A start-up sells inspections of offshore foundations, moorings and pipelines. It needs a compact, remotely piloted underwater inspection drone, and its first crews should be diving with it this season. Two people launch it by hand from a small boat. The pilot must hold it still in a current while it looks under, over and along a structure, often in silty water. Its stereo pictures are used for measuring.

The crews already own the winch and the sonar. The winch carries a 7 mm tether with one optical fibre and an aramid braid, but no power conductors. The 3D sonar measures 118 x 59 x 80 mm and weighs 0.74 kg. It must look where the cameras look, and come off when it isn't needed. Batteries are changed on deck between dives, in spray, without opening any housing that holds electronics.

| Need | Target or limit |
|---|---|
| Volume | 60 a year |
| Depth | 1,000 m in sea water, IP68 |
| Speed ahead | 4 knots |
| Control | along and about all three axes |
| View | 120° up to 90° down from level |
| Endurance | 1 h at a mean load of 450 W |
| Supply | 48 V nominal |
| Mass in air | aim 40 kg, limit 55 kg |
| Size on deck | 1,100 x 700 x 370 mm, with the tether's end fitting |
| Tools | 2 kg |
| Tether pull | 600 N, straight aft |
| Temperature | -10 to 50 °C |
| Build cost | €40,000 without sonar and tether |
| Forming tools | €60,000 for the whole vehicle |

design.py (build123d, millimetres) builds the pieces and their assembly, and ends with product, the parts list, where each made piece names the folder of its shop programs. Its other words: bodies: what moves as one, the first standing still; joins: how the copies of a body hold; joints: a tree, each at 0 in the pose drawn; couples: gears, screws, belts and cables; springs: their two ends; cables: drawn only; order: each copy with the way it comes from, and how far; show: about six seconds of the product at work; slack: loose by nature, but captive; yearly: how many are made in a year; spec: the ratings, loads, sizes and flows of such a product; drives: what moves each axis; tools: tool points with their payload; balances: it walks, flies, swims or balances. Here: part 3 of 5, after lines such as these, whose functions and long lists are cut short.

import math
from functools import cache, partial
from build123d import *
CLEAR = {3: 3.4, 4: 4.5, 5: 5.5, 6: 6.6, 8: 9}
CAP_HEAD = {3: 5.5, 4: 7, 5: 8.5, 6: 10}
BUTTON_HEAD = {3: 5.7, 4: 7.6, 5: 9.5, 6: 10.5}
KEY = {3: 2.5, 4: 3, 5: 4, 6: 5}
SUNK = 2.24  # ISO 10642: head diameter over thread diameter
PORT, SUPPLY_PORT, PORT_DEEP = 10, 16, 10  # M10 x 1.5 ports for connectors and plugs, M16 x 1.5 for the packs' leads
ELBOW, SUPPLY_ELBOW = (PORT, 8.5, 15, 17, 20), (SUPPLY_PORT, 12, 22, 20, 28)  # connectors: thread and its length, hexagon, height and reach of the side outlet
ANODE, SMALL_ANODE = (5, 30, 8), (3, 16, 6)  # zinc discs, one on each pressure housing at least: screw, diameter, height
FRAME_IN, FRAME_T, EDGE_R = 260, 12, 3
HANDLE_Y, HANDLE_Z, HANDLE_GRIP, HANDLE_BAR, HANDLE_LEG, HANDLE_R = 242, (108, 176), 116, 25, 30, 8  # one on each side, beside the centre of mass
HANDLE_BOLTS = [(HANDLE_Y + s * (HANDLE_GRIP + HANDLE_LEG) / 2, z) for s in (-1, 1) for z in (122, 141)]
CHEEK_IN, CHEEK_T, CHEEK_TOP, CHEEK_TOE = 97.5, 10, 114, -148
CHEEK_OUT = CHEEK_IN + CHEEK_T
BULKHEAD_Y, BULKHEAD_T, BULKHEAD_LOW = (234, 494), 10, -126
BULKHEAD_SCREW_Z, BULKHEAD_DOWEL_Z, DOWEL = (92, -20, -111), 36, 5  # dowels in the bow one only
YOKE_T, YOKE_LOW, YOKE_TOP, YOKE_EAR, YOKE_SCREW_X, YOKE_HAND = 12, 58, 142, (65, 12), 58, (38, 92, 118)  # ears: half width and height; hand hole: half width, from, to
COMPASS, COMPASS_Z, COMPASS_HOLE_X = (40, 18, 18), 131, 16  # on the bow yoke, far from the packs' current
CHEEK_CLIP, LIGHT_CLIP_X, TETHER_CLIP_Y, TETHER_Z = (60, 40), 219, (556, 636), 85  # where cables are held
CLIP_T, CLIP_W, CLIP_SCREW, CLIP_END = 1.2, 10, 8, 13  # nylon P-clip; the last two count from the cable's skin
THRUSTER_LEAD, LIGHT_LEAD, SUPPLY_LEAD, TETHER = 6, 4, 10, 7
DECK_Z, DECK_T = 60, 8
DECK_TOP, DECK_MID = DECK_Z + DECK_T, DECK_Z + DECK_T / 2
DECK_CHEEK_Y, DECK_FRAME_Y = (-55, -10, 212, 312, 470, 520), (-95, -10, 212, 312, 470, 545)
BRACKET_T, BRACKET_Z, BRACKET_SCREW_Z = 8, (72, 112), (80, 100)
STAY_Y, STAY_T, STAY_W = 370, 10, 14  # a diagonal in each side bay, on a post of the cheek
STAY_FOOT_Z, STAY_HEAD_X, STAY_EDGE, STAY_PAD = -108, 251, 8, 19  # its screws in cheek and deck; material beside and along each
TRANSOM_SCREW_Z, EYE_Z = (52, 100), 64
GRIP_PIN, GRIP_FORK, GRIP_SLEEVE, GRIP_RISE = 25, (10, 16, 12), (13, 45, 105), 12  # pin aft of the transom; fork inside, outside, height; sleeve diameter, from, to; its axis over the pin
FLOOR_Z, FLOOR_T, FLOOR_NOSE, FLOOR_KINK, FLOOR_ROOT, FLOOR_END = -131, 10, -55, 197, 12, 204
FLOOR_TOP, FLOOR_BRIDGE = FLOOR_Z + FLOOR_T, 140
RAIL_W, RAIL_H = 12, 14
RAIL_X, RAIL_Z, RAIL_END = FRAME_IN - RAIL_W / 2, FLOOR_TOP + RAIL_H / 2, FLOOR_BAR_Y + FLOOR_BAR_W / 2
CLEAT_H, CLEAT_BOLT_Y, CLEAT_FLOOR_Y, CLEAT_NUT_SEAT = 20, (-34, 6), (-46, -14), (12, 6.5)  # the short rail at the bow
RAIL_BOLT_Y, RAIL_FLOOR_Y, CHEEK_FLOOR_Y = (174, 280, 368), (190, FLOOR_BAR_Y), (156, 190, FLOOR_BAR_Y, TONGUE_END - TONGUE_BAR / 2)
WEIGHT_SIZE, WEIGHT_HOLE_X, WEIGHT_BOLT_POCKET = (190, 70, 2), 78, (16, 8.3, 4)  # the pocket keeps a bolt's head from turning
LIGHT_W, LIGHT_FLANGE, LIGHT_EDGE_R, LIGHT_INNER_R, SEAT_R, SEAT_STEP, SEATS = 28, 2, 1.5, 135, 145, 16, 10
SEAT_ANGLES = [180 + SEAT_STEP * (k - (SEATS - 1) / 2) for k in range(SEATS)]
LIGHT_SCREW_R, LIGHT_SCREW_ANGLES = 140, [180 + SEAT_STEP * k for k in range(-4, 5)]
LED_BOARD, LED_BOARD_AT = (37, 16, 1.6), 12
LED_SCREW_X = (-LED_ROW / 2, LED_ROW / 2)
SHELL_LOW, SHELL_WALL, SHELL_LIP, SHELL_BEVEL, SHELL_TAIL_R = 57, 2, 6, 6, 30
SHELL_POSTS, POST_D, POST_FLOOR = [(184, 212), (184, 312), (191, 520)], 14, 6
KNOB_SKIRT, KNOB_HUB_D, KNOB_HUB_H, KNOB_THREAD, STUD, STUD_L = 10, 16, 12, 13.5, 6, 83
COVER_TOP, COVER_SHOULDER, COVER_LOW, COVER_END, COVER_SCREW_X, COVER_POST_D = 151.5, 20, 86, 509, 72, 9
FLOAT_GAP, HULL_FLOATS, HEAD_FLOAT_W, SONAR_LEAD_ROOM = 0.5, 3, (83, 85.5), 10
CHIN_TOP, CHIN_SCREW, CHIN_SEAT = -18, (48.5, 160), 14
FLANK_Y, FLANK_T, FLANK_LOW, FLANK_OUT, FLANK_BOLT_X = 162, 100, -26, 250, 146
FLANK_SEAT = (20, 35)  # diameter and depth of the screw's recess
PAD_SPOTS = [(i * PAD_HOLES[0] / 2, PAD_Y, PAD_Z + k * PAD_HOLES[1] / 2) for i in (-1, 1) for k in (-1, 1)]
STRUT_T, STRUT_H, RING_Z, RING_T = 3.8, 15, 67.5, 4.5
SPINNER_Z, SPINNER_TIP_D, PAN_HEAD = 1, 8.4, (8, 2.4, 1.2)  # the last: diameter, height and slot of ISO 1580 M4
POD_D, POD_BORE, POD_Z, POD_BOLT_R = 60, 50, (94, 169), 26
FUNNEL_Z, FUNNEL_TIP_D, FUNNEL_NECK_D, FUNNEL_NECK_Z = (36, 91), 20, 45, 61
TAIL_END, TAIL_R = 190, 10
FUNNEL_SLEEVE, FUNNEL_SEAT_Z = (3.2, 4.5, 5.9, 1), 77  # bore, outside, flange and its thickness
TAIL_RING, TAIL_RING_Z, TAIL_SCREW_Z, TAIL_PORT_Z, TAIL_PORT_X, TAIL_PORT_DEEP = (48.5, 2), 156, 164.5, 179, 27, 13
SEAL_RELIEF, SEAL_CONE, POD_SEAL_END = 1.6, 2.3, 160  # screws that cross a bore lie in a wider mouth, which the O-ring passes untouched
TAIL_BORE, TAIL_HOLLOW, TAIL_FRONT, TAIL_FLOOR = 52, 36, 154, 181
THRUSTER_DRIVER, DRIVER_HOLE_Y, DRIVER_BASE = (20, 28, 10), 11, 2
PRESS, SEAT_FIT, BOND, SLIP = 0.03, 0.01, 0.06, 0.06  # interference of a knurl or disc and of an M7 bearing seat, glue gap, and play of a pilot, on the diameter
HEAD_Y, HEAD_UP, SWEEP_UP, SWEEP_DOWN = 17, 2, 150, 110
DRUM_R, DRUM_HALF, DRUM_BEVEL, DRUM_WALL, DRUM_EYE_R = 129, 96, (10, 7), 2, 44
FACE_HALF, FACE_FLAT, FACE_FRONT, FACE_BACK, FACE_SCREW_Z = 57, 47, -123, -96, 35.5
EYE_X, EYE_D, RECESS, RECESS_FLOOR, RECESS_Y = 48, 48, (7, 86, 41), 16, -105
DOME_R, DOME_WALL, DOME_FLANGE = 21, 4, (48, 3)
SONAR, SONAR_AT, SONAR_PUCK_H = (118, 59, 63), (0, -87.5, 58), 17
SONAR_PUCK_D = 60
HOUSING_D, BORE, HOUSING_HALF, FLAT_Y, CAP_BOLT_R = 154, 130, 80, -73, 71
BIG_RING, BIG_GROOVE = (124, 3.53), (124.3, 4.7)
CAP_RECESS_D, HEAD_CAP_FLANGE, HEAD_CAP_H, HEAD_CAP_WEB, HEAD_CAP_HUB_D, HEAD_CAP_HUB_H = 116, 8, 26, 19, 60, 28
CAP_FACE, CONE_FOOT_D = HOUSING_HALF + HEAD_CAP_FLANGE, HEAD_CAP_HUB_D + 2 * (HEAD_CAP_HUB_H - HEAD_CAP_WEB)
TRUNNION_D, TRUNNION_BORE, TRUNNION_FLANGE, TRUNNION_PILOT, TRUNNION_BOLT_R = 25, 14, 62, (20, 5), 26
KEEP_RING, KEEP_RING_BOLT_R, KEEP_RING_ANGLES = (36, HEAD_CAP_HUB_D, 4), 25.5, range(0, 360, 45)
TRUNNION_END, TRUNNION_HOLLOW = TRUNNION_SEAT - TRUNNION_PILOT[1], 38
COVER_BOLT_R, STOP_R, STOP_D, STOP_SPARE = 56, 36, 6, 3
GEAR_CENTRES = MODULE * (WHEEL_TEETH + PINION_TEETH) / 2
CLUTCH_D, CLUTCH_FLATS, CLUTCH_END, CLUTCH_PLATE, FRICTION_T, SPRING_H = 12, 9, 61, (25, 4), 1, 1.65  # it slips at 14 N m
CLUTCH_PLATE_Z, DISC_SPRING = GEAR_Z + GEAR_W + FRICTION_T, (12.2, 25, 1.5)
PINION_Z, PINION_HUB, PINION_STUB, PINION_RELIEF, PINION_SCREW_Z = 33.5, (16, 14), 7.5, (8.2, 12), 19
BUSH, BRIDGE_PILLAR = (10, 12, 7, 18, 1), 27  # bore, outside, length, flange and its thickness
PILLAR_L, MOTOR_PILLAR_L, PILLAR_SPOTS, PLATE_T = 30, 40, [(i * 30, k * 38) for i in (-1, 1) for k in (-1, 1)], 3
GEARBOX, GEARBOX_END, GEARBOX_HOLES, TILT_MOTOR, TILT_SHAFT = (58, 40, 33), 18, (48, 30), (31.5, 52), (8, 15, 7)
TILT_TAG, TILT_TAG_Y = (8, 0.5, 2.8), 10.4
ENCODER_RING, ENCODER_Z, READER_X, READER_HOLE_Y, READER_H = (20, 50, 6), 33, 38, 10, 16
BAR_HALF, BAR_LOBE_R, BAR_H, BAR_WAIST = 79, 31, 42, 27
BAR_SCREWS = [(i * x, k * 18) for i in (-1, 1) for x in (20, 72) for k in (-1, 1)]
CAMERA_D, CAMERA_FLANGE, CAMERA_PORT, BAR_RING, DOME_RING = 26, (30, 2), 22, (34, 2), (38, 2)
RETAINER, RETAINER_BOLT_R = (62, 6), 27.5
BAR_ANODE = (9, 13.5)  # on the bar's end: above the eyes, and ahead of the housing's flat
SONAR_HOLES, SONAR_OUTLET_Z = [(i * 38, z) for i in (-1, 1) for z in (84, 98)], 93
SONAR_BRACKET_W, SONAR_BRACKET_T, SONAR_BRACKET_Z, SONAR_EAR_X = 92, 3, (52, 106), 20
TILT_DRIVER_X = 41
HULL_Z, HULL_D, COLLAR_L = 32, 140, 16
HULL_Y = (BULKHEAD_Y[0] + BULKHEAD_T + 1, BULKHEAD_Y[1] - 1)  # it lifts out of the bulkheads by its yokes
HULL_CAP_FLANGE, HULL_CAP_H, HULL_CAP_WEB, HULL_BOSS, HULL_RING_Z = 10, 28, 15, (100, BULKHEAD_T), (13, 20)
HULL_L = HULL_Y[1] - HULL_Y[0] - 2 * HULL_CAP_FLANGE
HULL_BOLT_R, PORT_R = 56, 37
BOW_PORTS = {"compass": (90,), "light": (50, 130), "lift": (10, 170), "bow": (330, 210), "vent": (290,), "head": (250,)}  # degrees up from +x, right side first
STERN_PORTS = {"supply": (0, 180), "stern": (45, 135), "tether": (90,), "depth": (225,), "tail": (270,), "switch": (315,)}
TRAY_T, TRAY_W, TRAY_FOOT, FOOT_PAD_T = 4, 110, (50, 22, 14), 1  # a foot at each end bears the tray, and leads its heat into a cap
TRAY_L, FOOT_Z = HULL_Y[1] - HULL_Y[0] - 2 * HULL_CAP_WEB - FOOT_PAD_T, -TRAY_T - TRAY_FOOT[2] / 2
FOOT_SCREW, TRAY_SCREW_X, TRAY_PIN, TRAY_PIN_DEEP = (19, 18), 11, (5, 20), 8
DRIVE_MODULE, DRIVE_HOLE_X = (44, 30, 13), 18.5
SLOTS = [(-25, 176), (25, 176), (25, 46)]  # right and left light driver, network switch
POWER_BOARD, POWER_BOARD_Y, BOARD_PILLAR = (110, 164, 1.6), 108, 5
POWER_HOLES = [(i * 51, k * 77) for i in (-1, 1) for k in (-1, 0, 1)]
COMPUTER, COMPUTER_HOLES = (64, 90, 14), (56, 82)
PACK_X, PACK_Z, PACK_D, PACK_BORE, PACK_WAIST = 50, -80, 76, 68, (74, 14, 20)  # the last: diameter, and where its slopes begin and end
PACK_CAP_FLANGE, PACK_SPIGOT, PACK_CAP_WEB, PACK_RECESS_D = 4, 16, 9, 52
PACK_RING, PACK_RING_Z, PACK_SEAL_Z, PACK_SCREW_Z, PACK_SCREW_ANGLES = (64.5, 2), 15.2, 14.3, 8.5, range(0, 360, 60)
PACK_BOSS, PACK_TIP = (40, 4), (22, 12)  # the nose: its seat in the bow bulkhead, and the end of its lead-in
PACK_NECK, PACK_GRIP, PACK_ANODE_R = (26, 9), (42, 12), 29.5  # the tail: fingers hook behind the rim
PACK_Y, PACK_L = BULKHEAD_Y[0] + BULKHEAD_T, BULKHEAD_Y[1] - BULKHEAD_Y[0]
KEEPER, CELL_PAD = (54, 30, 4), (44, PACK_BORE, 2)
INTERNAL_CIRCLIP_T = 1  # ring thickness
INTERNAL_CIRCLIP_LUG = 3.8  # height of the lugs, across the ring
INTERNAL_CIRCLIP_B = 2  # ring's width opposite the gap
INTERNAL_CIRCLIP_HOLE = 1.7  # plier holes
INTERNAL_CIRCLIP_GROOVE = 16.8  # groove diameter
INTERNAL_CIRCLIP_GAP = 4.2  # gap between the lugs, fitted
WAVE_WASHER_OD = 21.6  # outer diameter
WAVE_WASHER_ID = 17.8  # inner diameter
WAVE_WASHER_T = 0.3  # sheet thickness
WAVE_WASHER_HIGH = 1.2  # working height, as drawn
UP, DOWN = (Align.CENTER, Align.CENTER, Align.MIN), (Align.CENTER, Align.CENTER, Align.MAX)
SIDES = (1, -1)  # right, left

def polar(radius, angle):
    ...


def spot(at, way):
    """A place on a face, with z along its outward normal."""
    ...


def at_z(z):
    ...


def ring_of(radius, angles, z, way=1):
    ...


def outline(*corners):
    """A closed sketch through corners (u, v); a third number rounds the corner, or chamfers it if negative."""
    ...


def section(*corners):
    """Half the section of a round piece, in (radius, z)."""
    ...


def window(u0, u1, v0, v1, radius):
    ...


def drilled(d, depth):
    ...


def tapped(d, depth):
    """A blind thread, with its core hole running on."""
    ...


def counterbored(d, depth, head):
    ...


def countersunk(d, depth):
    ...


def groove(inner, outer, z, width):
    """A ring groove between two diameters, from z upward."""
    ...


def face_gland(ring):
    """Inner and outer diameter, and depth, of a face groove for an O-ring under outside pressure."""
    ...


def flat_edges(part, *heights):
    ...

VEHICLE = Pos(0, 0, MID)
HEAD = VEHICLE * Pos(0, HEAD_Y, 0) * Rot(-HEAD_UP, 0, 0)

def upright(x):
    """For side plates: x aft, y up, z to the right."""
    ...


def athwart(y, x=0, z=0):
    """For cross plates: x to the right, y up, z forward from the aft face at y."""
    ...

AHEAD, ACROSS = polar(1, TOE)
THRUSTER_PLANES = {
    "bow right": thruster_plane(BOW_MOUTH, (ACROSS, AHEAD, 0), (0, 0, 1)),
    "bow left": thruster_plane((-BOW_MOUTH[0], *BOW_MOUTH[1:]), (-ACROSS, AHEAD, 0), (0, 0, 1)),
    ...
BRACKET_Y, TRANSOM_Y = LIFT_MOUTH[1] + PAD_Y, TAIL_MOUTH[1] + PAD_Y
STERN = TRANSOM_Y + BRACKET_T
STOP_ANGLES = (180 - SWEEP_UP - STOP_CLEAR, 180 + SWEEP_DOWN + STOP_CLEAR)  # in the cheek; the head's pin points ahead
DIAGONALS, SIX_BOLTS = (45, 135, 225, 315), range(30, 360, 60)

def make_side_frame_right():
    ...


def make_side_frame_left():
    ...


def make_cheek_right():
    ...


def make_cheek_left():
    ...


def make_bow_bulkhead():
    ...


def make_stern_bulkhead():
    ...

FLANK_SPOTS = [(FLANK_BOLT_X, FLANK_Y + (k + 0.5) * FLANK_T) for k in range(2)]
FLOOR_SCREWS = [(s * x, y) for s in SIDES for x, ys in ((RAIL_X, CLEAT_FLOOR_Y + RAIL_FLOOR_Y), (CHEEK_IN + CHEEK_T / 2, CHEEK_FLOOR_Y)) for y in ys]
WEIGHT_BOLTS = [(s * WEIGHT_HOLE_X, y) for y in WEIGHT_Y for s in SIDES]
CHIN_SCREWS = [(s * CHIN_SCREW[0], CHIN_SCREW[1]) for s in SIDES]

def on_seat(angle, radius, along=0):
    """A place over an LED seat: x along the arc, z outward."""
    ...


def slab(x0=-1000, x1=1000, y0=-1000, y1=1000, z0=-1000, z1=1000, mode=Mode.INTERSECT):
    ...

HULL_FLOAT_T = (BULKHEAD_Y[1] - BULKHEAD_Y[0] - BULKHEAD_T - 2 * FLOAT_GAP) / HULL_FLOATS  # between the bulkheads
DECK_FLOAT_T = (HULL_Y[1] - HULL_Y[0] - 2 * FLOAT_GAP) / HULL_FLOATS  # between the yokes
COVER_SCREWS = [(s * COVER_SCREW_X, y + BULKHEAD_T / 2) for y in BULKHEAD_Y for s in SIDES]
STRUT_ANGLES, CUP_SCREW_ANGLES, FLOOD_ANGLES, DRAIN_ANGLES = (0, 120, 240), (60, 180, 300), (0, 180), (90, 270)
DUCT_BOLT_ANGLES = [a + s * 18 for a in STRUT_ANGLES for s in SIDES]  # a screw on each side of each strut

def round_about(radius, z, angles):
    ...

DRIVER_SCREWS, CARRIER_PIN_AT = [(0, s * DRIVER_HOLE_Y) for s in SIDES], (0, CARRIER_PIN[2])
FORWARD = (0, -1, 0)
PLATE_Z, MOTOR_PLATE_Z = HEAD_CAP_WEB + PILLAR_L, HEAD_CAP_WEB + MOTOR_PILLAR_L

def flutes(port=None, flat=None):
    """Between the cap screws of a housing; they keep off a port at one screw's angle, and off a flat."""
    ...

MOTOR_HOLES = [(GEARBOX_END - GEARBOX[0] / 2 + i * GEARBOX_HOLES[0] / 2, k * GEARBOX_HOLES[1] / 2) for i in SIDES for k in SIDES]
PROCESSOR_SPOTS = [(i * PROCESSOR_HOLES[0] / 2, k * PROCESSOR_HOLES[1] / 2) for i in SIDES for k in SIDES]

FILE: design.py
def head_plate(holes):
    """Stands on four pillars inside a head cap."""
    with BuildPart() as plate:
        with BuildSketch():
            Circle(BORE / 2 - 4)
            Rectangle(BORE, 2 * PILLAR_SPOTS[-1][1] + 14, mode=Mode.INTERSECT)
            for d, spots in ((CLEAR[4], PILLAR_SPOTS), *holes):
                with Locations(*spots):
                    Circle(d / 2, mode=Mode.SUBTRACT)
        extrude(amount=PLATE_T)
    return plate.part


def make_motor_plate():
    return head_plate([(CLEAR[4], [(GEAR_CENTRES + x, y) for x, y in MOTOR_HOLES]), (14, [(GEAR_CENTRES, 0)]), (23, [(0, 0)]), (30, [(-38, 0)])])


def make_pinion_bridge():
    """Bears the pinion's far end, so that the motor's shaft takes under 80 N."""
    (x, y), nose = MOTOR_HOLES[0], BUSH[3] / 2
    half = [(-nose, 7, 4), (x - 4, y + 5, 4), (x + 5, y + 5, 4.5)]
    with BuildPart() as bridge:
        extrude(outline(*half, *[(u, -v, r) for u, v, r in half[::-1]]), PLATE_T, dir=(0, 0, 1))
        with Locations((0, 0, PLATE_T)):
            drilled(BUSH[1], PLATE_T)
            with Locations(*MOTOR_HOLES[:2]):
                drilled(CLEAR[4], PLATE_T)
    return bridge.part


def make_bush():
    bore, outside, length, flange, t = BUSH
    with BuildPart() as bush:
        revolve(section((bore / 2, t - length), (outside / 2, t - length, -0.4), (outside / 2, 0), (flange / 2, 0), (flange / 2, t), (bore / 2, t)), Axis.Z)
    return bush.part


def make_processor_plate():
    return head_plate([(3, PROCESSOR_SPOTS + [(x, s * y) for x, y in ((TILT_DRIVER_X, DRIVE_HOLE_X), (-READER_X, READER_HOLE_Y)) for s in SIDES]), (18, [(-48, 0)])])  # M3


def make_camera_bar():
    """z runs ahead from the housing's flat."""
    thick = FLAT_Y - FACE_BACK
    with BuildPart() as bar:
        with BuildSketch() as shape:
            SlotOverall(2 * BAR_HALF, 2 * BAR_LOBE_R)
            RectangleRounded(2 * BAR_HALF, 48, 4)
            add(outline((-BAR_WAIST, -BAR_H, 4), (BAR_WAIST, -BAR_H, 4), (BAR_WAIST, SONAR_BRACKET_Z[0], 2), (-BAR_WAIST, SONAR_BRACKET_Z[0], 2)))
            fillet(shape.vertices().filter_by(lambda v: abs(abs(v.Y) - BAR_LOBE_R) < 0.01 and abs(abs(v.X) - BAR_WAIST) < 0.01), 6.5)
            fillet(shape.vertices().filter_by(lambda v: abs(abs(v.Y) - 24) < 0.01 and BAR_WAIST < abs(v.X) < BAR_HALF - 5), 6.5)
            window(-14, 14, -29, 29, 8)
        extrude(amount=thick)
        for x in (-EYE_X, EYE_X):
            with Locations(spot((x, 0, 0), (0, 0, -1))):
                drilled(CAMERA_D, thick)
                drilled(CAMERA_FLANGE[0] + 0.4, CAMERA_FLANGE[1])
            for ring, z, way in ((BAR_RING, 0, 1), (DOME_RING, thick, -1)):
                inner, outer, deep = face_gland(ring)
                with BuildSketch(Plane.XY.offset(z)):
                    with Locations((x, 0)):
                        Circle(outer / 2)
                        Circle(inner / 2, mode=Mode.SUBTRACT)
                extrude(amount=way * deep, mode=Mode.SUBTRACT)
            with Locations((x, 0, thick)):
                with Locations(*ring_of(RETAINER_BOLT_R, range(0, 360, 90), 0)):
                    tapped(3, 6)
        with Locations(*[(*p, thick) for p in BAR_SCREWS]):
            counterbored(3, thick, 8)
        with Locations(*[(0, s * FACE_SCREW_Z, thick) for s in SIDES]):
            tapped(4, 10)
        with Locations(*[spot((s * SONAR_EAR_X, SONAR_BRACKET_Z[0], thick / 2), (0, 1, 0)) for s in SIDES]):
            tapped(4, 10)
        with Locations(spot((BAR_HALF, *BAR_ANODE), (1, 0, 0))):
            tapped(SMALL_ANODE[0], 6)
    return bar.part


def make_dome_ring():
    step = DOME_FLANGE[1] + 0.1  # it seats on the bar, and doesn't clamp the glass
    with BuildPart() as ring:
        revolve(section((DOME_FLANGE[0] / 2 + 0.2, 0), (RETAINER[0] / 2, 0), (RETAINER[0] / 2, RETAINER[1]), (DOME_R + 0.3, RETAINER[1], -0.5), (DOME_R + 0.3, step), (DOME_FLANGE[0] / 2 + 0.2, step)), Axis.Z)
        with Locations(*ring_of(RETAINER_BOLT_R, range(0, 360, 90), RETAINER[1])):
            countersunk(3, RETAINER[1])
    return ring.part


SONAR_EAR_Y, SONAR_BACK = (FLAT_Y + FACE_BACK) / 2, SONAR_AT[1] + SONAR[1] / 2


def make_sonar_bracket():
    """An angle from the camera bar to the sonar's back."""
    t, (low, top), toe = SONAR_BRACKET_T, SONAR_BRACKET_Z, FACE_BACK + 1
    with BuildPart() as bracket:
        extrude(Plane.YZ * outline((toe, low), (SONAR_BACK + t, low, 2 * t), (SONAR_BACK + t, top), (SONAR_BACK, top), (SONAR_BACK, low + t, t), (toe, low + t)), SONAR_BRACKET_W / 2, both=True)
        with Locations(*[(s * SONAR_EAR_X, SONAR_EAR_Y, low + t) for s in SIDES]):
            drilled(CLEAR[4], t)
        with Locations(*[spot((x, SONAR_BACK + t, z), (0, 1, 0)) for x, z in SONAR_HOLES]):
            drilled(CLEAR[4], t)
        with Locations(spot((0, SONAR_BACK + t, SONAR_OUTLET_Z), (0, 1, 0))):
            drilled(14, t)
    return bracket.part


def make_sonar():
    with BuildPart() as puck:
        revolve(section((0, 0), (SONAR_PUCK_D / 2, 0), (SONAR_PUCK_D / 2, SONAR_PUCK_H, 1.5), (0, SONAR_PUCK_H)), Axis.Z)
    with BuildPart() as sonar:
        Box(*SONAR, align=UP)
        fillet(sonar.edges().filter_by(Axis.Z), 2)
        chamfer(flat_edges(sonar, SONAR[2]), 1)
        with Locations(*[(s * SONAR[0] / 4, 0, SONAR[2]) for s in SIDES]):
            add(puck.part)
        with Locations(*[spot((-SONAR[0] / 2 + 8, -SONAR[1] / 2, z), FORWARD) for z in (9, 19, 29)]):
            drilled(6, 0.8)  # status lamps
        with Locations(*[spot((x, SONAR[1] / 2, z - SONAR_AT[2]), (0, 1, 0)) for x, z in SONAR_HOLES]):
            drilled(4, 8)
        with Locations(spot((0, SONAR[1] / 2, SONAR_OUTLET_Z - SONAR_AT[2]), (0, 1, 0))):
            Cylinder(6, 8, align=UP)  # cable outlet
    return sonar.part


def make_dome():
    with BuildPart() as dome:
        with BuildSketch(Plane.XZ):
            with Locations((0, DOME_FLANGE[1])):
                Circle(DOME_R)
                Rectangle(DOME_R, DOME_R, align=Align.MIN, mode=Mode.INTERSECT)
            Rectangle(DOME_FLANGE[0] / 2, DOME_FLANGE[1], align=Align.MIN)
            with Locations((0, DOME_FLANGE[1])):
                Circle(DOME_R - DOME_WALL, mode=Mode.SUBTRACT)
        revolve(axis=Axis.Z)
    return dome.part


def make_camera():
    r, nose = (CAMERA_D - BOND) / 2, FLAT_Y - FACE_BACK
    baffles = [(radius, nose + 2.5 * (k + up)) for k, radius in enumerate((12, 10.5, 9)) for up in (0, 1)] + [(7, nose + 7.5)]  # rings round the lens
    with BuildPart() as camera:
        revolve(section((0, 0.1), (CAMERA_FLANGE[0] / 2, 0.1), (CAMERA_FLANGE[0] / 2, CAMERA_FLANGE[1]), (r, CAMERA_FLANGE[1]), (r, nose), *baffles, (7, nose + 11, -0.5), (5, nose + 11), (4, nose + 10), (0, nose + 11)), Axis.Z)
    return camera.part


def make_tilt_gearbox():
    middle = GEARBOX_END - GEARBOX[0] / 2
    with BuildPart() as gearbox:
        with Locations((middle, 0, 0)):
            Box(*GEARBOX, align=DOWN)
        fillet(gearbox.edges().filter_by(Axis.Z), 3)
        with Locations(spot((GEARBOX_END - GEARBOX[0], 0, -GEARBOX[2] / 2), (-1, 0, 0))):
            Cylinder(TILT_MOTOR[0] / 2, TILT_MOTOR[1], align=UP)
            with Locations((0, 0, TILT_MOTOR[1])):
                Cylinder(6.3, 2.4, align=UP)
        with Locations(*[(GEARBOX_END - GEARBOX[0] - TILT_MOTOR[1] - TILT_TAG[0] / 2, s * TILT_TAG_Y, -GEARBOX[2] / 2) for s in SIDES]):
            Box(*TILT_TAG)
        Cylinder(6.5, 1, align=UP)
        with Locations((0, 0, 1)):
            drilled(TILT_SHAFT[0] + 0.1, GEARBOX[2] + 1)
        with Locations(*MOTOR_HOLES):
            drilled(4, 6)
    return gearbox.part

def make_tilt_shaft():
    d, out, flat = TILT_SHAFT
    with BuildPart() as shaft:
        revolve(section((0, -GEARBOX[2]), (d / 2, -GEARBOX[2]), (d / 2, out, -0.4), (0, out)), Axis.Z)
        slab(x0=flat - d / 2, z0=3, mode=Mode.SUBTRACT)
    return shaft.part


def make_encoder_reader():
    with BuildPart() as reader:
        with Locations((-ENCODER_RING[1] / 2 - 0.3, 0, 0)):
            Box(18, 28, READER_H, align=(Align.MAX, Align.CENTER, Align.MIN))
        with Locations(*[(-READER_X, s * READER_HOLE_Y, READER_H) for s in SIDES]):
            counterbored(3, READER_H, READER_H - 7)
    return reader.part


# ---------------------------------------------------------------- hull, tray and packs

def make_hull_tube():
    r, collar = HULL_D / 2, HOUSING_D / 2
    with BuildPart() as tube:
        revolve(section((BORE / 2, 0, -1), (collar, 0), (collar, COLLAR_L), (r, COLLAR_L + 12), (r, HULL_L - COLLAR_L - 12), (collar, HULL_L - COLLAR_L), (collar, HULL_L), (BORE / 2, HULL_L, -1)), Axis.Z)
        extrude(flutes(), HULL_L, dir=(0, 0, 1), mode=Mode.SUBTRACT)
        with Locations(*ring_of(CAP_BOLT_R, SIX_BOLTS, 0, -1), *ring_of(CAP_BOLT_R, SIX_BOLTS, HULL_L)):
            tapped(4, 10)
    return tube.part


def hull_cap(ports):
    spigot, boss = (BORE - 2 * SLIP) / 2, HULL_BOSS[0] / 2 - 0.2
    with BuildPart() as cap:
        revolve(section((0, -HULL_BOSS[1]), (boss, -HULL_BOSS[1], -0.8), (boss, 0), (HOUSING_D / 2, 0, -1), (HOUSING_D / 2, HULL_CAP_FLANGE), (spigot, HULL_CAP_FLANGE), (spigot, HULL_CAP_H, -1),
                        (CAP_RECESS_D / 2, HULL_CAP_H), (CAP_RECESS_D / 2, HULL_CAP_WEB), (0, HULL_CAP_WEB)), Axis.Z)
        for z in HULL_RING_Z:
            groove(BIG_GROOVE[0], HOUSING_D, z, BIG_GROOVE[1])
        with Locations(*ring_of(CAP_BOLT_R, SIX_BOLTS, 0, -1)):
            counterbored(4, HULL_CAP_FLANGE, 6)
        extrude(flutes(), HULL_CAP_FLANGE, dir=(0, 0, 1), mode=Mode.SUBTRACT)
        with Locations(*ring_of(HULL_BOLT_R, DIAGONALS[:2], 0, -1)):
            tapped(5, 9)
        for name, angles in ports.items():
            with Locations(*ring_of(PORT_R, angles, -HULL_BOSS[1], -1)):
                drilled(SUPPLY_PORT if name == "supply" else PORT, HULL_CAP_WEB + HULL_BOSS[1])
        with Locations(spot((0, 0, -HULL_BOSS[1]), (0, 0, -1))):
            tapped(ANODE[0], 9.5)
    return cap.part


def make_hull_cap():
    with BuildPart() as cap:
        add(hull_cap(BOW_PORTS))
        with Locations((0, FOOT_Z, HULL_CAP_WEB)):
            drilled(TRAY_PIN[0], TRAY_PIN_DEEP)
            drilled(TRAY_PIN[0] - 0.2, TRAY_PIN_DEEP + 2)
    return cap.part


def make_tray_cap():
    with BuildPart() as cap:
        add(hull_cap(STERN_PORTS))
        with Locations(*[(s * TRAY_SCREW_X, FOOT_Z, HULL_CAP_WEB) for s in SIDES]):
            tapped(4, 9.5)
    return cap.part


FOOT_SPOTS = [(s * FOOT_SCREW[0], y) for y in (FOOT_SCREW[1], TRAY_L - FOOT_SCREW[1]) for s in SIDES]
COMPUTER_SPOTS = [(i * COMPUTER_HOLES[0] / 2, k * COMPUTER_HOLES[1] / 2) for i in SIDES for k in SIDES]


def make_tray():
    """y runs forward from the stern cap's inner face; the top is at z = 0. The leads pass beside its necks."""
    neck, long = TRAY_FOOT[0] / 2, TRAY_FOOT[1] + 2
    half = [(neck, 0), (neck, long, 3), (TRAY_W / 2, long, 3), (TRAY_W / 2, TRAY_L - long, 3), (neck, TRAY_L - long, 3), (neck, TRAY_L)]
    with BuildPart() as tray:
        extrude(outline(*half, *[(-c[0], *c[1:]) for c in half[::-1]]), TRAY_T, dir=(0, 0, -1))
        with Locations(*FOOT_SPOTS):
            countersunk(4, TRAY_T)
        with Locations(*[(x + s * DRIVE_HOLE_X, y) for x, y in SLOTS for s in SIDES], *[(x, POWER_BOARD_Y + y) for x, y in POWER_HOLES + COMPUTER_SPOTS]):
            drilled(3, TRAY_T)  # M3
    return tray.part


def make_tray_foot():
    """Its sole is at y = 0. The stern one is screwed to its cap on heat paste; the bow one slides onto the other cap's pin."""
    wide, long, high = TRAY_FOOT
    with BuildPart() as foot:
        Box(wide, long, high, align=(Align.CENTER, Align.MIN, Align.CENTER))
        with Locations(*[spot((s * TRAY_SCREW_X, 0, 0), FORWARD) for s in SIDES]):
            drilled(CLEAR[4], long)
        with Locations(spot((0, 0, 0), FORWARD)):
            drilled(TRAY_PIN[0] + 0.1, long)
            Cone(TRAY_PIN[0] / 2, SUNK * TRAY_PIN[0] / 2, (SUNK - 1) * TRAY_PIN[0] / 2, align=DOWN, mode=Mode.SUBTRACT)
        with Locations(*[(x, y, high / 2) for x, y in FOOT_SPOTS[:2]]):
            drilled(4, high)  # M4
    return foot.part


def make_gap_pad(wide, long, thick, hole=0):
    with BuildPart() as pad:
        Box(wide, long, thick, align=UP)
        if hole:
            Cylinder(hole / 2, thick, align=UP, mode=Mode.SUBTRACT)
    return pad.part


def make_power_board():
    with BuildPart() as board:
        Box(*POWER_BOARD, align=UP)
        with Locations(*[(*p, POWER_BOARD[2]) for p in POWER_HOLES]):
            drilled(3.2, POWER_BOARD[2])
    return board.part


def module(size, holes, base):
    """A bought electronics module: a base with fixing holes, and its cover."""
    with BuildPart() as unit:
        Box(*size[:2], base, align=UP)
        Box(2 * max(abs(x) for x, _ in holes) - 7, size[1] - 2, size[2], align=UP)
        with Locations(*[(*p, base) for p in holes]):
            drilled(3.2, base)
    return unit.part


PACK_TUBE_HOLES = [p for z in (PACK_SCREW_Z, PACK_L - PACK_SCREW_Z) for p in round_about(PACK_D / 2, z - PACK_CAP_FLANGE, PACK_SCREW_ANGLES)]


def make_pack_tube():
    length, mouth, seal = PACK_L - 2 * PACK_CAP_FLANGE, (PACK_BORE + SEAL_RELIEF) / 2, PACK_SEAL_Z - PACK_CAP_FLANGE
    end = [(PACK_BORE / 2, seal), (mouth, seal - SEAL_CONE), (mouth, 0, -0.4), (PACK_D / 2, 0), (PACK_D / 2, PACK_WAIST[1]), (PACK_WAIST[0] / 2, PACK_WAIST[2])]
    with BuildPart() as tube:
        revolve(section(*end, *[(c[0], length - c[1], *c[2:]) for c in end[::-1]]), Axis.Z)
        with Locations(*PACK_TUBE_HOLES):
            countersunk(3, (PACK_D - PACK_BORE) / 2)
    return tube.part


def pack_end(port, *outside):
    """A cap for a pack tube; outside runs from its port to its flange."""
    spigot, wide, step, end = (PACK_BORE - SLIP) / 2, (PACK_BORE + SEAL_RELIEF) / 2 - 0.08, PACK_SEAL_Z - SEAL_CONE, PACK_CAP_FLANGE + PACK_SPIGOT
    with BuildPart() as cap:
        revolve(section((port / 2, outside[0][1]), *outside, (PACK_D / 2, 0, -1.5), (PACK_D / 2, PACK_CAP_FLANGE), (wide, PACK_CAP_FLANGE), (wide, step - 0.1), (spigot, step + 0.6), (spigot, end, -0.6),
                        (PACK_RECESS_D / 2, end), (PACK_RECESS_D / 2, PACK_CAP_WEB), (port / 2, PACK_CAP_WEB)), Axis.Z)
        groove(PACK_RING[0] + 0.3, PACK_D, PACK_RING_Z, 1.4 * PACK_RING[1])
        with Locations(*round_about(wide, PACK_SCREW_Z, PACK_SCREW_ANGLES)):
            tapped(3, 5.6)
    return cap.part


def make_pack_nose():
    return pack_end(PORT, (PACK_TIP[0] / 2, -PACK_TIP[1]), (PACK_BOSS[0] / 2, -PACK_BOSS[1]), (PACK_BOSS[0] / 2, 0))


def make_pack_cap():
    (neck, under), (rim, top) = PACK_NECK, PACK_GRIP
    with BuildPart() as cap:
        add(pack_end(SUPPLY_PORT, (rim / 2, -top, 1), (rim / 2, -under), (neck / 2, -under), (neck / 2, 0)))
        with Locations(spot((0, -PACK_ANODE_R, 0), (0, 0, -1))):
            tapped(SMALL_ANODE[0], 6)
    return cap.part


def make_pack_keeper():
    with BuildPart() as keeper:
        with BuildSketch():
            RectangleRounded(*KEEPER[:2], 6)
            with Locations(*[(0, k * 8) for k in SIDES]):
                Circle(CLEAR[5] / 2, mode=Mode.SUBTRACT)
        extrude(amount=KEEPER[2])
    return keeper.part


# ---------------------------------------------------------------- standard parts

@cache
def make_screw(standard, d, length):
    with BuildPart() as screw:
        top = {"ISO4762": d, "ISO7380": 0.55 * d, "ISO10642": 0, "ISO4026": 0}[standard]
        head = {"ISO4762": [(d / 2, 0), (CAP_HEAD[d] / 2, 0), (CAP_HEAD[d] / 2, d, -0.1 * d)],
                "ISO7380": [(d / 2, 0), (BUTTON_HEAD[d] / 2, 0), (BUTTON_HEAD[d] / 2, 0.08 * d), (0.75 * d, 0.38 * d, 0.8 * d), (0.42 * d, top)],
                "ISO10642": [(d / 2, -(SUNK - 1) * d / 2), (SUNK * d / 2, 0)],
                "ISO4026": [(d / 2, 0)]}[standard]
        revolve(section((0, -length), (d / 2, -length, -0.1 * d), *head, (0, top)), Axis.Z)
        with BuildSketch(Plane.XY.offset(top)):
            RegularPolygon(KEY[d] / 2 if standard == "ISO4762" else 0.3 * d, 6, major_radius=False)
        extrude(amount=-0.4 * d, mode=Mode.SUBTRACT)
    return screw.part


def make_pan_screw(d, length):
    head, high, slot = PAN_HEAD
    with BuildPart() as screw:
        revolve(section((0, -length), (d / 2, -length, -0.1 * d), (d / 2, 0), (head / 2, 0), (head / 2, high, high / 2), (0, high)), Axis.Z)
        with Locations((0, 0, high)):
            Box(slot, head, high / 2, align=DOWN, mode=Mode.SUBTRACT)
    return screw.part


def make_hexagon_bolt(d, length, flats=8, head=3.5):
    with BuildPart() as bolt:
        with BuildSketch():
            RegularPolygon(flats / 2, 6, major_radius=False)
        extrude(amount=head)
        revolve(section((0, -length), (d / 2, -length, -0.1 * d), (d / 2, 0), (0, 0)), Axis.Z)
    return bolt.part


@cache
def make_sleeve(bore, outside, length):
    """Washers, magnet rings and bearing rings, from z = 0 upward."""
    with BuildPart() as sleeve:
        Cylinder(outside / 2, length, align=UP)
        Cylinder(bore / 2, length, align=UP, mode=Mode.SUBTRACT)
    return sleeve.part


def make_inner_ring(bearing):
    return make_sleeve(bearing[0], bearing[3], bearing[2])


def make_outer_ring(bearing):
    return make_sleeve(bearing[3] + 0.1, bearing[1], bearing[2])


@cache
def make_o_ring(bore, cord):
    with BuildPart() as ring:
        Torus((bore + cord) / 2, cord / 2)
    return ring.part


@cache
def make_pin(d, length):
    with BuildPart() as pin:
        revolve(section((0, 0), (d / 2, 0, -0.1 * d), (d / 2, length, -0.1 * d), (0, length)), Axis.Z)
    return pin.part


def make_insert():
    with BuildPart() as insert:
        Cylinder(2.5, 8, align=DOWN)
        drilled(4, 8)
    return insert.part


def make_rod(d, length):
    with BuildPart() as rod:
        Cylinder(d / 2, length, align=DOWN)
    return rod.part


def make_nut(d, flats, high, collar=0):
    with BuildPart() as nut:
        with BuildSketch():
            RegularPolygon(flats / 2, 6, major_radius=False)
        extrude(amount=high)
        if collar:
            Cylinder(flats * 0.46, high + collar, align=UP)
        Cylinder(d / 2, high + collar, align=UP, mode=Mode.SUBTRACT)
    return nut.part


def make_pillar(d, flats, length, stud=6):
    with BuildPart() as pillar:
        with BuildSketch():
            RegularPolygon(flats / 2, 6, major_radius=False)
        extrude(amount=length)
        Cylinder(d / 2, stud, align=DOWN)
        with Locations((0, 0, length)):
            drilled(d, min(7, length - 1))
    return pillar.part


def make_internal_circlip_ring():
    outer = INTERNAL_CIRCLIP_GROOVE / 2  # it presses on the groove's floor
    reach, across = outer - INTERNAL_CIRCLIP_LUG + INTERNAL_CIRCLIP_HOLE, INTERNAL_CIRCLIP_GAP / 2 + INTERNAL_CIRCLIP_HOLE  # a plier hole from the middle of the ring, and of the gap
    turn = math.asin(across / reach)
    with BuildPart() as ring:
        with BuildSketch() as flat:
            Circle(outer + INTERNAL_CIRCLIP_B)
            with Locations((0, -0.2 * INTERNAL_CIRCLIP_B)):
                Circle(outer - 0.8 * INTERNAL_CIRCLIP_B, mode=Mode.SUBTRACT)  # off centre: the ring thins towards its lugs
            with Locations(Location((0, 0, 0), (0, 0, math.degrees(turn)))):
                with Locations((-INTERNAL_CIRCLIP_GAP / 4, -outer)):
                    Rectangle(2 * INTERNAL_CIRCLIP_HOLE + INTERNAL_CIRCLIP_GAP / 2, 2 * INTERNAL_CIRCLIP_LUG)
            mirror(about=Plane.YZ)
            Circle(outer, mode=Mode.INTERSECT)
            Rectangle(INTERNAL_CIRCLIP_GAP, 2 * outer, align=(Align.CENTER, Align.MAX), mode=Mode.SUBTRACT)
            fillet(flat.vertices(), 0.2 * INTERNAL_CIRCLIP_B)
            with Locations(*[(side * across, -reach * math.cos(turn)) for side in (-1, 1)]):
                Circle(INTERNAL_CIRCLIP_HOLE / 2, mode=Mode.SUBTRACT)  # for the pliers
        extrude(amount=INTERNAL_CIRCLIP_T)
    return ring.part


def wave_washer_helper(radius):
    turns = [math.radians(10 * i) for i in range(36)]
    wave = (WAVE_WASHER_HIGH - WAVE_WASHER_T) / 2
    return Edge.make_spline([(radius * math.cos(a), radius * math.sin(a), wave + wave * math.cos(3 * a)) for a in turns], periodic=True)


def make_wave_washer_washer():
    with BuildPart() as washer:
        sheet = Face.make_surface_from_curves(wave_washer_helper(WAVE_WASHER_ID / 2), wave_washer_helper(WAVE_WASHER_OD / 2))  # the waved underside
        extrude(sheet, amount=WAVE_WASHER_T, dir=(0, 0, 1))
    return washer.part


def make_disc_spring():
    """DIN 2093 A 25, as the nut presses it down from 2.05: 2,850 N."""
    bore, outside, t = DISC_SPRING
    with BuildPart() as spring:
        revolve(section((outside / 2 - t, 0), (outside / 2, 0), (outside / 2, t), (bore / 2 + t, SPRING_H), (bore / 2, SPRING_H), (bore / 2, SPRING_H - t)), Axis.Z)
    return spring.part


def make_p_clip(d):
    """For a cable of diameter d along y, with its screw toward +x."""
    with BuildPart() as clip:
        with BuildSketch(Plane.XZ):
            Rectangle(d / 2 + CLIP_END, 2 * CLIP_T, align=Align.MIN)
            with Locations((0, d / 2 + CLIP_T)):
                Circle(d / 2 + CLIP_T)
                Circle(d / 2, mode=Mode.SUBTRACT)
        extrude(amount=CLIP_W / 2, both=True)
        with Locations((d / 2 + CLIP_SCREW, 0, 2 * CLIP_T)):
            drilled(4.4, 2 * CLIP_T)
    return clip.part


def make_connector(d, stem, flats, high, reach):
    """Bulkhead connector with its cable plug, which leaves along +x. The elbow is turned and locked after the stem is tight."""
    with BuildPart() as connector:
        Cylinder(d / 2, stem, align=DOWN)
        with BuildSketch():
            RegularPolygon(flats / 2, 6, major_radius=False)
        extrude(amount=6)
        revolve(section((0, 6), (flats / 2, 6), (flats / 2, high + flats / 2 - 0.5, 4), (0, high + flats / 2 - 0.5)), Axis.Z)
        with Locations(spot((0, 0, high), (1, 0, 0))):
            Cone(0.38 * flats, 0.3 * flats, reach, align=UP)
    return connector.part


def make_plug(high):
    with BuildPart() as plug:
        Cylinder(PORT / 2, ELBOW[1], align=DOWN)
        with BuildSketch():
            RegularPolygon(ELBOW[2] / 2, 6, major_radius=False)
        extrude(amount=6)
        Cylinder(6.5, high, align=UP)
    return plug.part


def make_eye_bolt():
    with BuildPart() as eye:  # DIN 580 M8
        Cylinder(4, 13, align=DOWN)
        Cylinder(10, 6, align=UP)
        with Locations((0, 0, 18)):
            Torus(14, 4, rotation=(90, 0, 0))
    return eye.part


def make_tether_grip():
    """Clamps the tether's aramid braid, and hangs on the eye by its fork; y runs aft from the pin."""
    (inside, outside, high), (d, start, end) = GRIP_FORK, GRIP_SLEEVE
    with BuildPart() as grip:
        with BuildSketch(Plane.YZ):
            SlotCenterPoint((6, 0), (0, 0), high)
            with Locations((6, 0)):
                Rectangle(12, high, align=(Align.MIN, Align.CENTER))
        extrude(amount=outside / 2, both=True)
        slab(-inside / 2, inside / 2, y1=13, mode=Mode.SUBTRACT)
        slab(-3, 3, 13, start + 20, -2, GRIP_RISE - d / 2 + 1, Mode.ADD)
        with Locations(spot((0, start, GRIP_RISE), (0, 1, 0))):
            add(make_sleeve(TETHER + 0.2, d, end - start))
        with Locations(spot((outside / 2, 0, 0), (1, 0, 0))):
            drilled(CLEAR[6], outside)
    return grip.part


def make_anode(screw, d, high):
    with BuildPart() as anode:
        revolve(section((CLEAR[screw] / 2, 0), (d / 2, 0), (d / 2, high, high / 2), (CLEAR[screw] / 2, high)), Axis.Z)
    return anode.part


CELLS_Z = PACK_CAP_FLANGE + PACK_SPIGOT + CELL_PAD[2]
CELLS_L = PACK_L - 2 * CELLS_Z


def make_cells():
    """Three layers of seven 21700 cells in shrink sleeve, and the protection board."""
    with BuildPart() as cells:
        Cylinder(PACK_BORE / 2 - 0.3, CELLS_L, align=UP)
    return cells.part


# ---------------------------------------------------------------- where each copy stands

def each(frames, *places):
    return [frame * place for frame in frames for place in places]


OVER = Rot(180, 0, 0)
THRUSTERS = [VEHICLE * plane.location for plane in THRUSTER_PLANES.values()]
TAIL_CAPS = [t * Rot(0, 0, turn) for t, turn in zip(THRUSTERS, (0, 180, 90, 90, 0, 180, 270))]  # each connector looks inboard, or up at the stern
RIGHT_HANDED = (0, 3, 4, 6)
DRIVER_FACE = TAIL_FLOOR - THRUSTER_DRIVER[2]
LIGHTS = [upright(FRAME_IN + FRAME_T), upright(-FRAME_IN - FRAME_T) * OVER]
LED_BOARDS = [light * on_seat(a, SEAT_R) for light in LIGHTS for a in SEAT_ANGLES]
CAP_PLANES = [Plane((s * CAP_FACE, 0, 0), FORWARD, (-s, 0, 0)).location for s in SIDES]
HEAD_CAPS = DRIVE_CAP, CABLE_CAP = [HEAD * p for p in CAP_PLANES]
TRUNNIONS = [VEHICLE * Pos(0, HEAD_Y, 0) * p for p in CAP_PLANES]
BAR = HEAD * Plane((0, FLAT_Y, 0), (1, 0, 0), FORWARD).location
CAMERAS = [BAR * Pos(s * EYE_X, 0, 0) for s in SIDES]
DOMES = [c * at_z(FLAT_Y - FACE_BACK) for c in CAMERAS]
TILT_DRIVE = DRIVE_CAP * Pos(GEAR_CENTRES, 0, MOTOR_PLATE_Z + PLATE_T) * OVER
PINION = DRIVE_CAP * Pos(GEAR_CENTRES, 0, PINION_Z)  # the mesh is set in the play of the plate's screws
BRIDGE = DRIVE_CAP * Pos(GEAR_CENTRES, 0, MOTOR_PLATE_Z - BRIDGE_PILLAR - PLATE_T)
READER = CABLE_CAP * at_z(PLATE_Z) * OVER
TILT_DRIVER = CABLE_CAP * Pos(TILT_DRIVER_X, 0, PLATE_Z) * OVER * Rot(0, 0, 90)
HULL_CAPS = BOW_CAP, STERN_CAP = [VEHICLE * Plane((0, y, HULL_Z), (-way, 0, 0), (0, way, 0)).location for y, way in zip(HULL_Y, SIDES)]
TRAY = VEHICLE * Pos(0, HULL_Y[1] - HULL_CAP_WEB, HULL_Z) * Rot(0, 0, 180)
MODULES = [TRAY * Pos(x, y, -TRAY_T) * OVER for x, y in SLOTS]
BOARD = TRAY * Pos(0, POWER_BOARD_Y, BOARD_PILLAR)
COMPUTER_AT = TRAY * Pos(0, POWER_BOARD_Y, -TRAY_T) * OVER
FEET = [TRAY * Pos(0, 0, FOOT_Z), TRAY * Pos(0, TRAY_L, FOOT_Z) * Rot(0, 0, 180)]
YOKES = [athwart(HULL_Y[0]), athwart(HULL_Y[1]) * Rot(0, 180, 0)]
COMPASS_AT, GRIP_AT = YOKES[0] * Pos(0, COMPASS_Z, YOKE_T), VEHICLE * Pos(0, STERN + GRIP_PIN, EYE_Z)
FLANK_BOLTS = [VEHICLE * Pos(s * x, y, FLANK_LOW + FLANK_SEAT[1]) * OVER for s in SIDES for x, y in FLANK_SPOTS]
HULL_SLICES, DECK_SLICES = ([athwart(aft - FLOAT_GAP - k * thick) for k in range(HULL_FLOATS)][::-1] for aft, thick in ((BULKHEAD_Y[1], HULL_FLOAT_T), (HULL_Y[1], DECK_FLOAT_T)))
PACK_CAPS = [VEHICLE * Plane((s * PACK_X, y, PACK_Z), (-way, 0, 0), (0, way, 0)).location for s in SIDES for y, way in ((PACK_Y, 1), (PACK_Y + PACK_L, -1))]
PACK_NOSES, PACK_TAILS = PACK_CAPS[::2], PACK_CAPS[1::2]
CHIN_BOLTS = [VEHICLE * Pos(*p, FLOOR_TOP + CHIN_SEAT) for p in CHIN_SCREWS]
HANDLES = [VEHICLE * Plane((s * (FRAME_IN + FRAME_T), HANDLE_Y, 0), (0, s, 0), (s, 0, 0)).location for s in SIDES]
HULL_ANODES = each(HULL_CAPS, at_z(-HULL_BOSS[1]) * OVER)
SMALL_ANODES = [*each(TAIL_CAPS, at_z(TAIL_END)), *each(PACK_TAILS, Pos(0, -PACK_ANODE_R, 0) * OVER), BAR * spot((BAR_HALF, *BAR_ANODE), (1, 0, 0))]


def outlet(at, way, cable):
    return Plane(at, cable, way).location


def hull_port(name, n=0):
    """The port of a lead, on the right or the left; x is the way that its cable leaves."""
    end = name in STERN_PORTS
    (x, z), way, s = polar(PORT_R, {**BOW_PORTS, **STERN_PORTS}[name][n]), (-1, 1)[end], SIDES[n]
    cable = {"supply": (s, 0, -1), "tail": (0, 0, -1), "tether": (-6, 0, 1), "head": (-1, 0, 0), "compass": (0, 0, 1)}.get(name, (s, 0, 0))
    return VEHICLE * outlet((x, HULL_Y[end] + way * HULL_BOSS[1], HULL_Z + z), (0, way, 0), cable)


THRUSTER_PORTS = [hull_port(name, n) for name in ("bow", "lift", "stern") for n in (0, 1)] + [hull_port("tail")]
POD_OUTLETS = [cap * outlet((TAIL_PORT_X, 0, TAIL_PORT_Z), (1, 0, 0), cable)
               for cap, cable in zip(TAIL_CAPS, ((0, 1, 0), (0, -1, 0), (0, -ACROSS, -AHEAD), (0, ACROSS, -AHEAD), (0, 1, 0), (0, -1, 0), (0, 0, 1)))]
PACK_OUTLETS = [cap * outlet((0, 0, -PACK_GRIP[1]), (0, 0, -1), (s, 1, 0)) for s, cap in zip(SIDES, PACK_TAILS)]
HEAD_OUTLET = TRUNNIONS[1] * outlet((0, 0, TRUNNION_END), (0, 0, -1), (-1, 0, 0))
SONAR_OUTLET = HEAD * outlet((0, 0, HOUSING_D / 2 - 1), (0, 0, 1), FORWARD)

THRUSTER_CLIPS = [VEHICLE * outlet((s * CHEEK_OUT, *CHEEK_CLIP), (s, 0, 0), (0, 0, 1)) for s in SIDES]
LIGHT_CLIP_Y = BRACKET_Y + BRACKET_T / 2 - LIGHT_LEAD / 2 - CLIP_SCREW
LIGHT_CLIPS = [VEHICLE * outlet((s * LIGHT_CLIP_X, LIGHT_CLIP_Y, BRACKET_Z[0]), (0, 0, -1), (0, 1, 0)) for s in SIDES]
TETHER_CLIPS = [VEHICLE * outlet((-CHEEK_IN, y, TETHER_Z), (1, 0, 0), (0, 0, -1)) for y in TETHER_CLIP_Y]


def sideways(x, spots, way=1):
    """Screws along x on both sides, right side first; way 1 if their heads look outward."""
    return [VEHICLE * spot((s * x, y, z), (s * way, 0, 0)) for s in SIDES for y, z in spots]


EDGE_SCREWS = [(BRACKET_Y + BRACKET_T / 2, z) for z in BRACKET_SCREW_Z]
CHEEK_BOLTS = [(y + BULKHEAD_T / 2, z) for y in BULKHEAD_Y for z in BULKHEAD_SCREW_Z]
CLEAT_BOLTS = [(y, FLOOR_TOP + CLEAT_H / 2) for y in CLEAT_BOLT_Y]
COVER_BOLTS = [(s, *polar(COVER_BOLT_R, a)) for a in DIAGONALS for s in SIDES]

# Name: standard, thread, length, places. All are A4 stainless, set with thread lock.
SCREWS = {
    "Propeller screw": ("ISO1580", 4, 16, each(THRUSTERS, at_z(SPINNER_Z) * OVER)),
    "Cup screw": ("ISO10642", 3, 10, each(THRUSTERS, *ring_of(POD_BOLT_R, CUP_SCREW_ANGLES, FUNNEL_Z[1], -1))),
    "Funnel screw": ("ISO4762", 3, 25, each(THRUSTERS, *ring_of(POD_BOLT_R, STRUT_ANGLES, FUNNEL_SEAT_Z - FUNNEL_SLEEVE[3], -1))),
    "Driver screw": ("ISO4762", 3, 6, each(TAIL_CAPS, *[Pos(*p, TAIL_FLOOR - DRIVER_BASE) * OVER for p in DRIVER_SCREWS])),
    "Duct screw": ("ISO4762", 3, 12, each(THRUSTERS, *ring_of(POD_BOLT_R, DUCT_BOLT_ANGLES, RING_Z, -1))),
    "Tail cap screw": ("ISO10642", 3, 8, each(THRUSTERS, *round_about(POD_D / 2, TAIL_SCREW_Z, DIAGONALS))),
    "Level pad screw": ("ISO10642", 4, 16, each(THRUSTERS[:4], *[spot((x, y + DECK_T, z), (0, 1, 0)) for x, y, z in PAD_SPOTS])),
    "Upright pad screw": ("ISO4762", 4, 16, each(THRUSTERS[4:], *[spot((x, y + BRACKET_T, z), (0, 1, 0)) for x, y, z in PAD_SPOTS])),
    "LED board screw": ("ISO7380", 3, 6, each(LED_BOARDS, *[Pos(x, 0, LED_BOARD[2]) for x in LED_SCREW_X])),
    "Light screw": ("ISO4762", 4, 16, each(LIGHTS, *ring_of(LIGHT_SCREW_R, LIGHT_SCREW_ANGLES, 4.5 - FRAME_T, -1))),
    "Side frame screw": ("ISO7380", 4, 20, sideways(FRAME_IN + FRAME_T, [(y, DECK_MID) for y in DECK_FRAME_Y] + EDGE_SCREWS)),
    "Deck screw": ("ISO4762", 4, 16, sideways(CHEEK_IN + 4.5, [(y, DECK_MID) for y in DECK_CHEEK_Y] + EDGE_SCREWS, -1)),
    "Stay foot screw": ("ISO4762", 4, 16, sideways(CHEEK_IN + 4.5, [(STAY_Y, STAY_FOOT_Z)], -1)),
    "Stay head screw": ("ISO10642", 4, 16, [VEHICLE * Pos(s * STAY_HEAD_X, STAY_Y, DECK_TOP) for s in SIDES]),
    "Transom screw": ("ISO7380", 4, 20, sideways(CHEEK_OUT, [(TRANSOM_Y + BRACKET_T / 2, z) for z in TRANSOM_SCREW_Z])),
    "Cheek screw": ("ISO4762", 5, 16, sideways(CHEEK_OUT - 5, CHEEK_BOLTS)),
    "Trunnion screw": ("ISO4762", 5, 16, sideways(CHEEK_OUT, [(HEAD_Y + u, v) for u, v in (polar(TRUNNION_BOLT_R, a) for a in DIAGONALS)])),
    "Cheek stop screw": ("ISO4762", STOP_D, 16, sideways(CHEEK_OUT, [(HEAD_Y + u, v) for u, v in (polar(STOP_R, a) for a in STOP_ANGLES)])),
    "Clip screw": ("ISO7380", 4, 10, [clip * Pos(d / 2 + CLIP_SCREW, 0, 2 * CLIP_T) for d, clips in ((THRUSTER_LEAD, THRUSTER_CLIPS), (LIGHT_LEAD, LIGHT_CLIPS), (TETHER, TETHER_CLIPS)) for clip in clips]),
    "Anode screw": ("ISO4762", ANODE[0], 16, each(HULL_ANODES, at_z(ANODE[2]))),
    "Small anode screw": ("ISO7380", SMALL_ANODE[0], 10, each(SMALL_ANODES, at_z(SMALL_ANODE[2]))),
    "Rail screw": ("ISO7380", 5, 20, sideways(FRAME_IN + FRAME_T, [(y, RAIL_Z) for y in RAIL_BOLT_Y])),
    "Cleat screw": ("ISO7380", 5, 25, sideways(FRAME_IN - RAIL_W, CLEAT_BOLTS, -1)),
    "Grip screw": ("ISO4762", 6, 25, [GRIP_AT * spot((GRIP_FORK[1] / 2, 0, 0), (1, 0, 0))]),
    "Floor screw": ("ISO7380", 5, 20, [VEHICLE * Pos(*p, FLOOR_Z) * OVER for p in FLOOR_SCREWS]),
    "Weight bolt": ("ISO4017", 5, 25, [VEHICLE * Pos(*p, FLOOR_TOP - WEIGHT_BOLT_POCKET[2]) for p in WEIGHT_BOLTS]),

    "Chin screw": ("ISO4762", STUD, 25, each(CHIN_BOLTS, at_z(1.6))),
    "Float screw": ("ISO4762", STUD, 60, each(FLANK_BOLTS, at_z(1.6))),
    "Shell screw": ("ISO4762", 4, 12, [VEHICLE * Pos(s * x, y, DECK_TOP + POST_FLOOR) for s in SIDES for x, y in SHELL_POSTS]),
    "Cover screw": ("ISO7380", 4, 12, [VEHICLE * Pos(s * COVER_SCREW_X, TRANSOM_Y + BRACKET_T / 2, CHEEK_TOP + SHELL_WALL) for s in SIDES]),
    "Deck cover screw": ("ISO7380", 4, 45, [VEHICLE * Pos(*p, COVER_TOP) for p in COVER_SCREWS]),
    "Handle screw": ("ISO4762", 5, 30, sideways(FRAME_IN + 5, HANDLE_BOLTS, -1)),
    "Head cap screw": ("ISO4762", 4, 12, each(HEAD_CAPS, *ring_of(CAP_BOLT_R, SIX_BOLTS, 4.5, -1))),
    "Retainer screw": ("ISO10642", 3, 12, each(HEAD_CAPS, *ring_of(KEEP_RING_BOLT_R, KEEP_RING_ANGLES, HEAD_CAP_HUB_H + KEEP_RING[2]))),
    "Drum cover screw": ("ISO10642", 3, 12, [HEAD * spot((s * DRUM_HALF, y, z), (s, 0, 0)) for s, y, z in COVER_BOLTS]),
    "Camera bar screw": ("ISO4762", 3, 20, [BAR * Pos(*p, FLAT_Y - FACE_BACK - 8) for p in BAR_SCREWS]),
    "Dome ring screw": ("ISO10642", 3, 10, each(DOMES, *ring_of(RETAINER_BOLT_R, range(0, 360, 90), RETAINER[1]))),
    "Faceplate screw": ("ISO4762", 4, 25, [HEAD * spot((0, FACE_FRONT + 10, s * FACE_SCREW_Z), FORWARD) for s in SIDES]),
    "Sonar bracket screw": ("ISO7380", 4, 12, [HEAD * Pos(s * SONAR_EAR_X, SONAR_EAR_Y, SONAR_BRACKET_Z[0] + SONAR_BRACKET_T) for s in SIDES]),
    "Sonar screw": ("ISO7380", 4, 8, [HEAD * spot((x, SONAR_BACK + SONAR_BRACKET_T, z), (0, 1, 0)) for x, z in SONAR_HOLES]),
    "Plate screw": ("ISO7380", 4, 8, [cap * Pos(*p, z + PLATE_T) for cap, z in zip(HEAD_CAPS, (MOTOR_PLATE_Z, PLATE_Z)) for p in PILLAR_SPOTS]),
    "Tilt motor screw": ("ISO7380", 4, 8, [TILT_DRIVE * Pos(*p, PLATE_T) for p in MOTOR_HOLES[2:]]),
    "Bridge screw": ("ISO7380", 4, 8, [BRIDGE * Pos(*p, 0) * OVER for p in MOTOR_HOLES[:2]]),
    "Pinion set screw": ("ISO4026", 4, 5, [PINION * spot((PINION_HUB[0] / 2, 0, PINION_SCREW_Z), (1, 0, 0))]),
    "Reader screw": ("ISO4762", 3, 10, [READER * Pos(-READER_X, s * READER_HOLE_Y, 7) for s in SIDES]),
    "Processor screw": ("ISO7380", 3, 6, [CABLE_CAP * Pos(*p, PLATE_Z + PLATE_T + 3) for p in PROCESSOR_SPOTS]),
    "Tilt driver screw": ("ISO7380", 3, 6, each([TILT_DRIVER], *[Pos(s * DRIVE_HOLE_X, 0, 3) for s in SIDES])),
    "Hull cap screw": ("ISO4762", 4, 12, each(HULL_CAPS, *ring_of(CAP_BOLT_R, SIX_BOLTS, 6, -1))),
    "Yoke screw": ("ISO7380", 5, 20, each(HULL_CAPS, *ring_of(HULL_BOLT_R, DIAGONALS[:2], -YOKE_T, -1))),
    "Hull screw": ("ISO4762", 5, 25, each(YOKES, *[spot((s * YOKE_SCREW_X, CHEEK_TOP + YOKE_EAR[1], YOKE_T / 2), (0, 1, 0)) for s in SIDES])),
    "Compass screw": ("ISO7380", 3, 12, each([COMPASS_AT], *[Pos(s * COMPASS_HOLE_X, 0, 3) for s in SIDES])),
    "Tray screw": ("ISO4762", 4, 30, [STERN_CAP * Pos(s * TRAY_SCREW_X, FOOT_Z, HULL_CAP_WEB + TRAY_FOOT[1]) for s in SIDES]),
    "Foot screw": ("ISO10642", 4, 16, [TRAY * Pos(*p) for p in FOOT_SPOTS]),
    "Module screw": ("ISO7380", 3, 6, each(MODULES, *[Pos(s * DRIVE_HOLE_X, 0, 2) for s in SIDES])),
    "Power board screw": ("ISO7380", 3, 5, [BOARD * Pos(*p, POWER_BOARD[2]) for p in POWER_HOLES]),
    "Computer screw": ("ISO7380", 3, 6, [COMPUTER_AT * Pos(*p, 2) for p in COMPUTER_SPOTS]),
    "Pack screw": ("ISO10642", 3, 8, each(PACK_CAPS, *round_about(PACK_D / 2, PACK_SCREW_Z, PACK_SCREW_ANGLES))),
    "Keeper screw": ("ISO4762", 5, 12, [VEHICLE * spot((0, PACK_Y + PACK_L + KEEPER[2], PACK_Z + k * 8), (0, 1, 0)) for k in SIDES]),
}


def screws(name):
    standard, *size, places = SCREWS[name]
    return copies({"ISO4017": make_hexagon_bolt, "ISO1580": make_pan_screw}.get(standard, partial(make_screw, standard))(*size), places)


def copies(piece, places):
    return [place * piece for place in places]


def in_thrusters(piece, *heights):
    return copies(piece, each(THRUSTERS, *[at_z(z) for z in heights or (0,)]))


if __name__ == "__main__":
    drive_module = module(DRIVE_MODULE, [(s * DRIVE_HOLE_X, 0) for s in SIDES], 2)
    connector, supply_connector, cord = make_connector(*ELBOW), make_connector(*SUPPLY_ELBOW), BIG_GROOVE[1] / 2
    assembly = Compound(children=[
        upright(FRAME_IN) * make_side_frame_right(),  # Side frame right-1
        upright(-FRAME_IN) * make_side_frame_left(),  # Side frame left-1
        upright(CHEEK_IN) * make_cheek_right(),  # Cheek right-1
        upright(-CHEEK_IN) * make_cheek_left(),  # Cheek left-1
        athwart(BULKHEAD_Y[0] + BULKHEAD_T) * make_bow_bulkhead(),  # Bow bulkhead-1
        athwart(BULKHEAD_Y[1] + BULKHEAD_T) * make_stern_bulkhead(),  # Stern bulkhead-1
        *copies(make_pin(DOWEL, 16), sideways(CHEEK_IN - 8, [(BULKHEAD_Y[0] + BULKHEAD_T / 2, BULKHEAD_DOWEL_Z)])),  # Bulkhead dowel
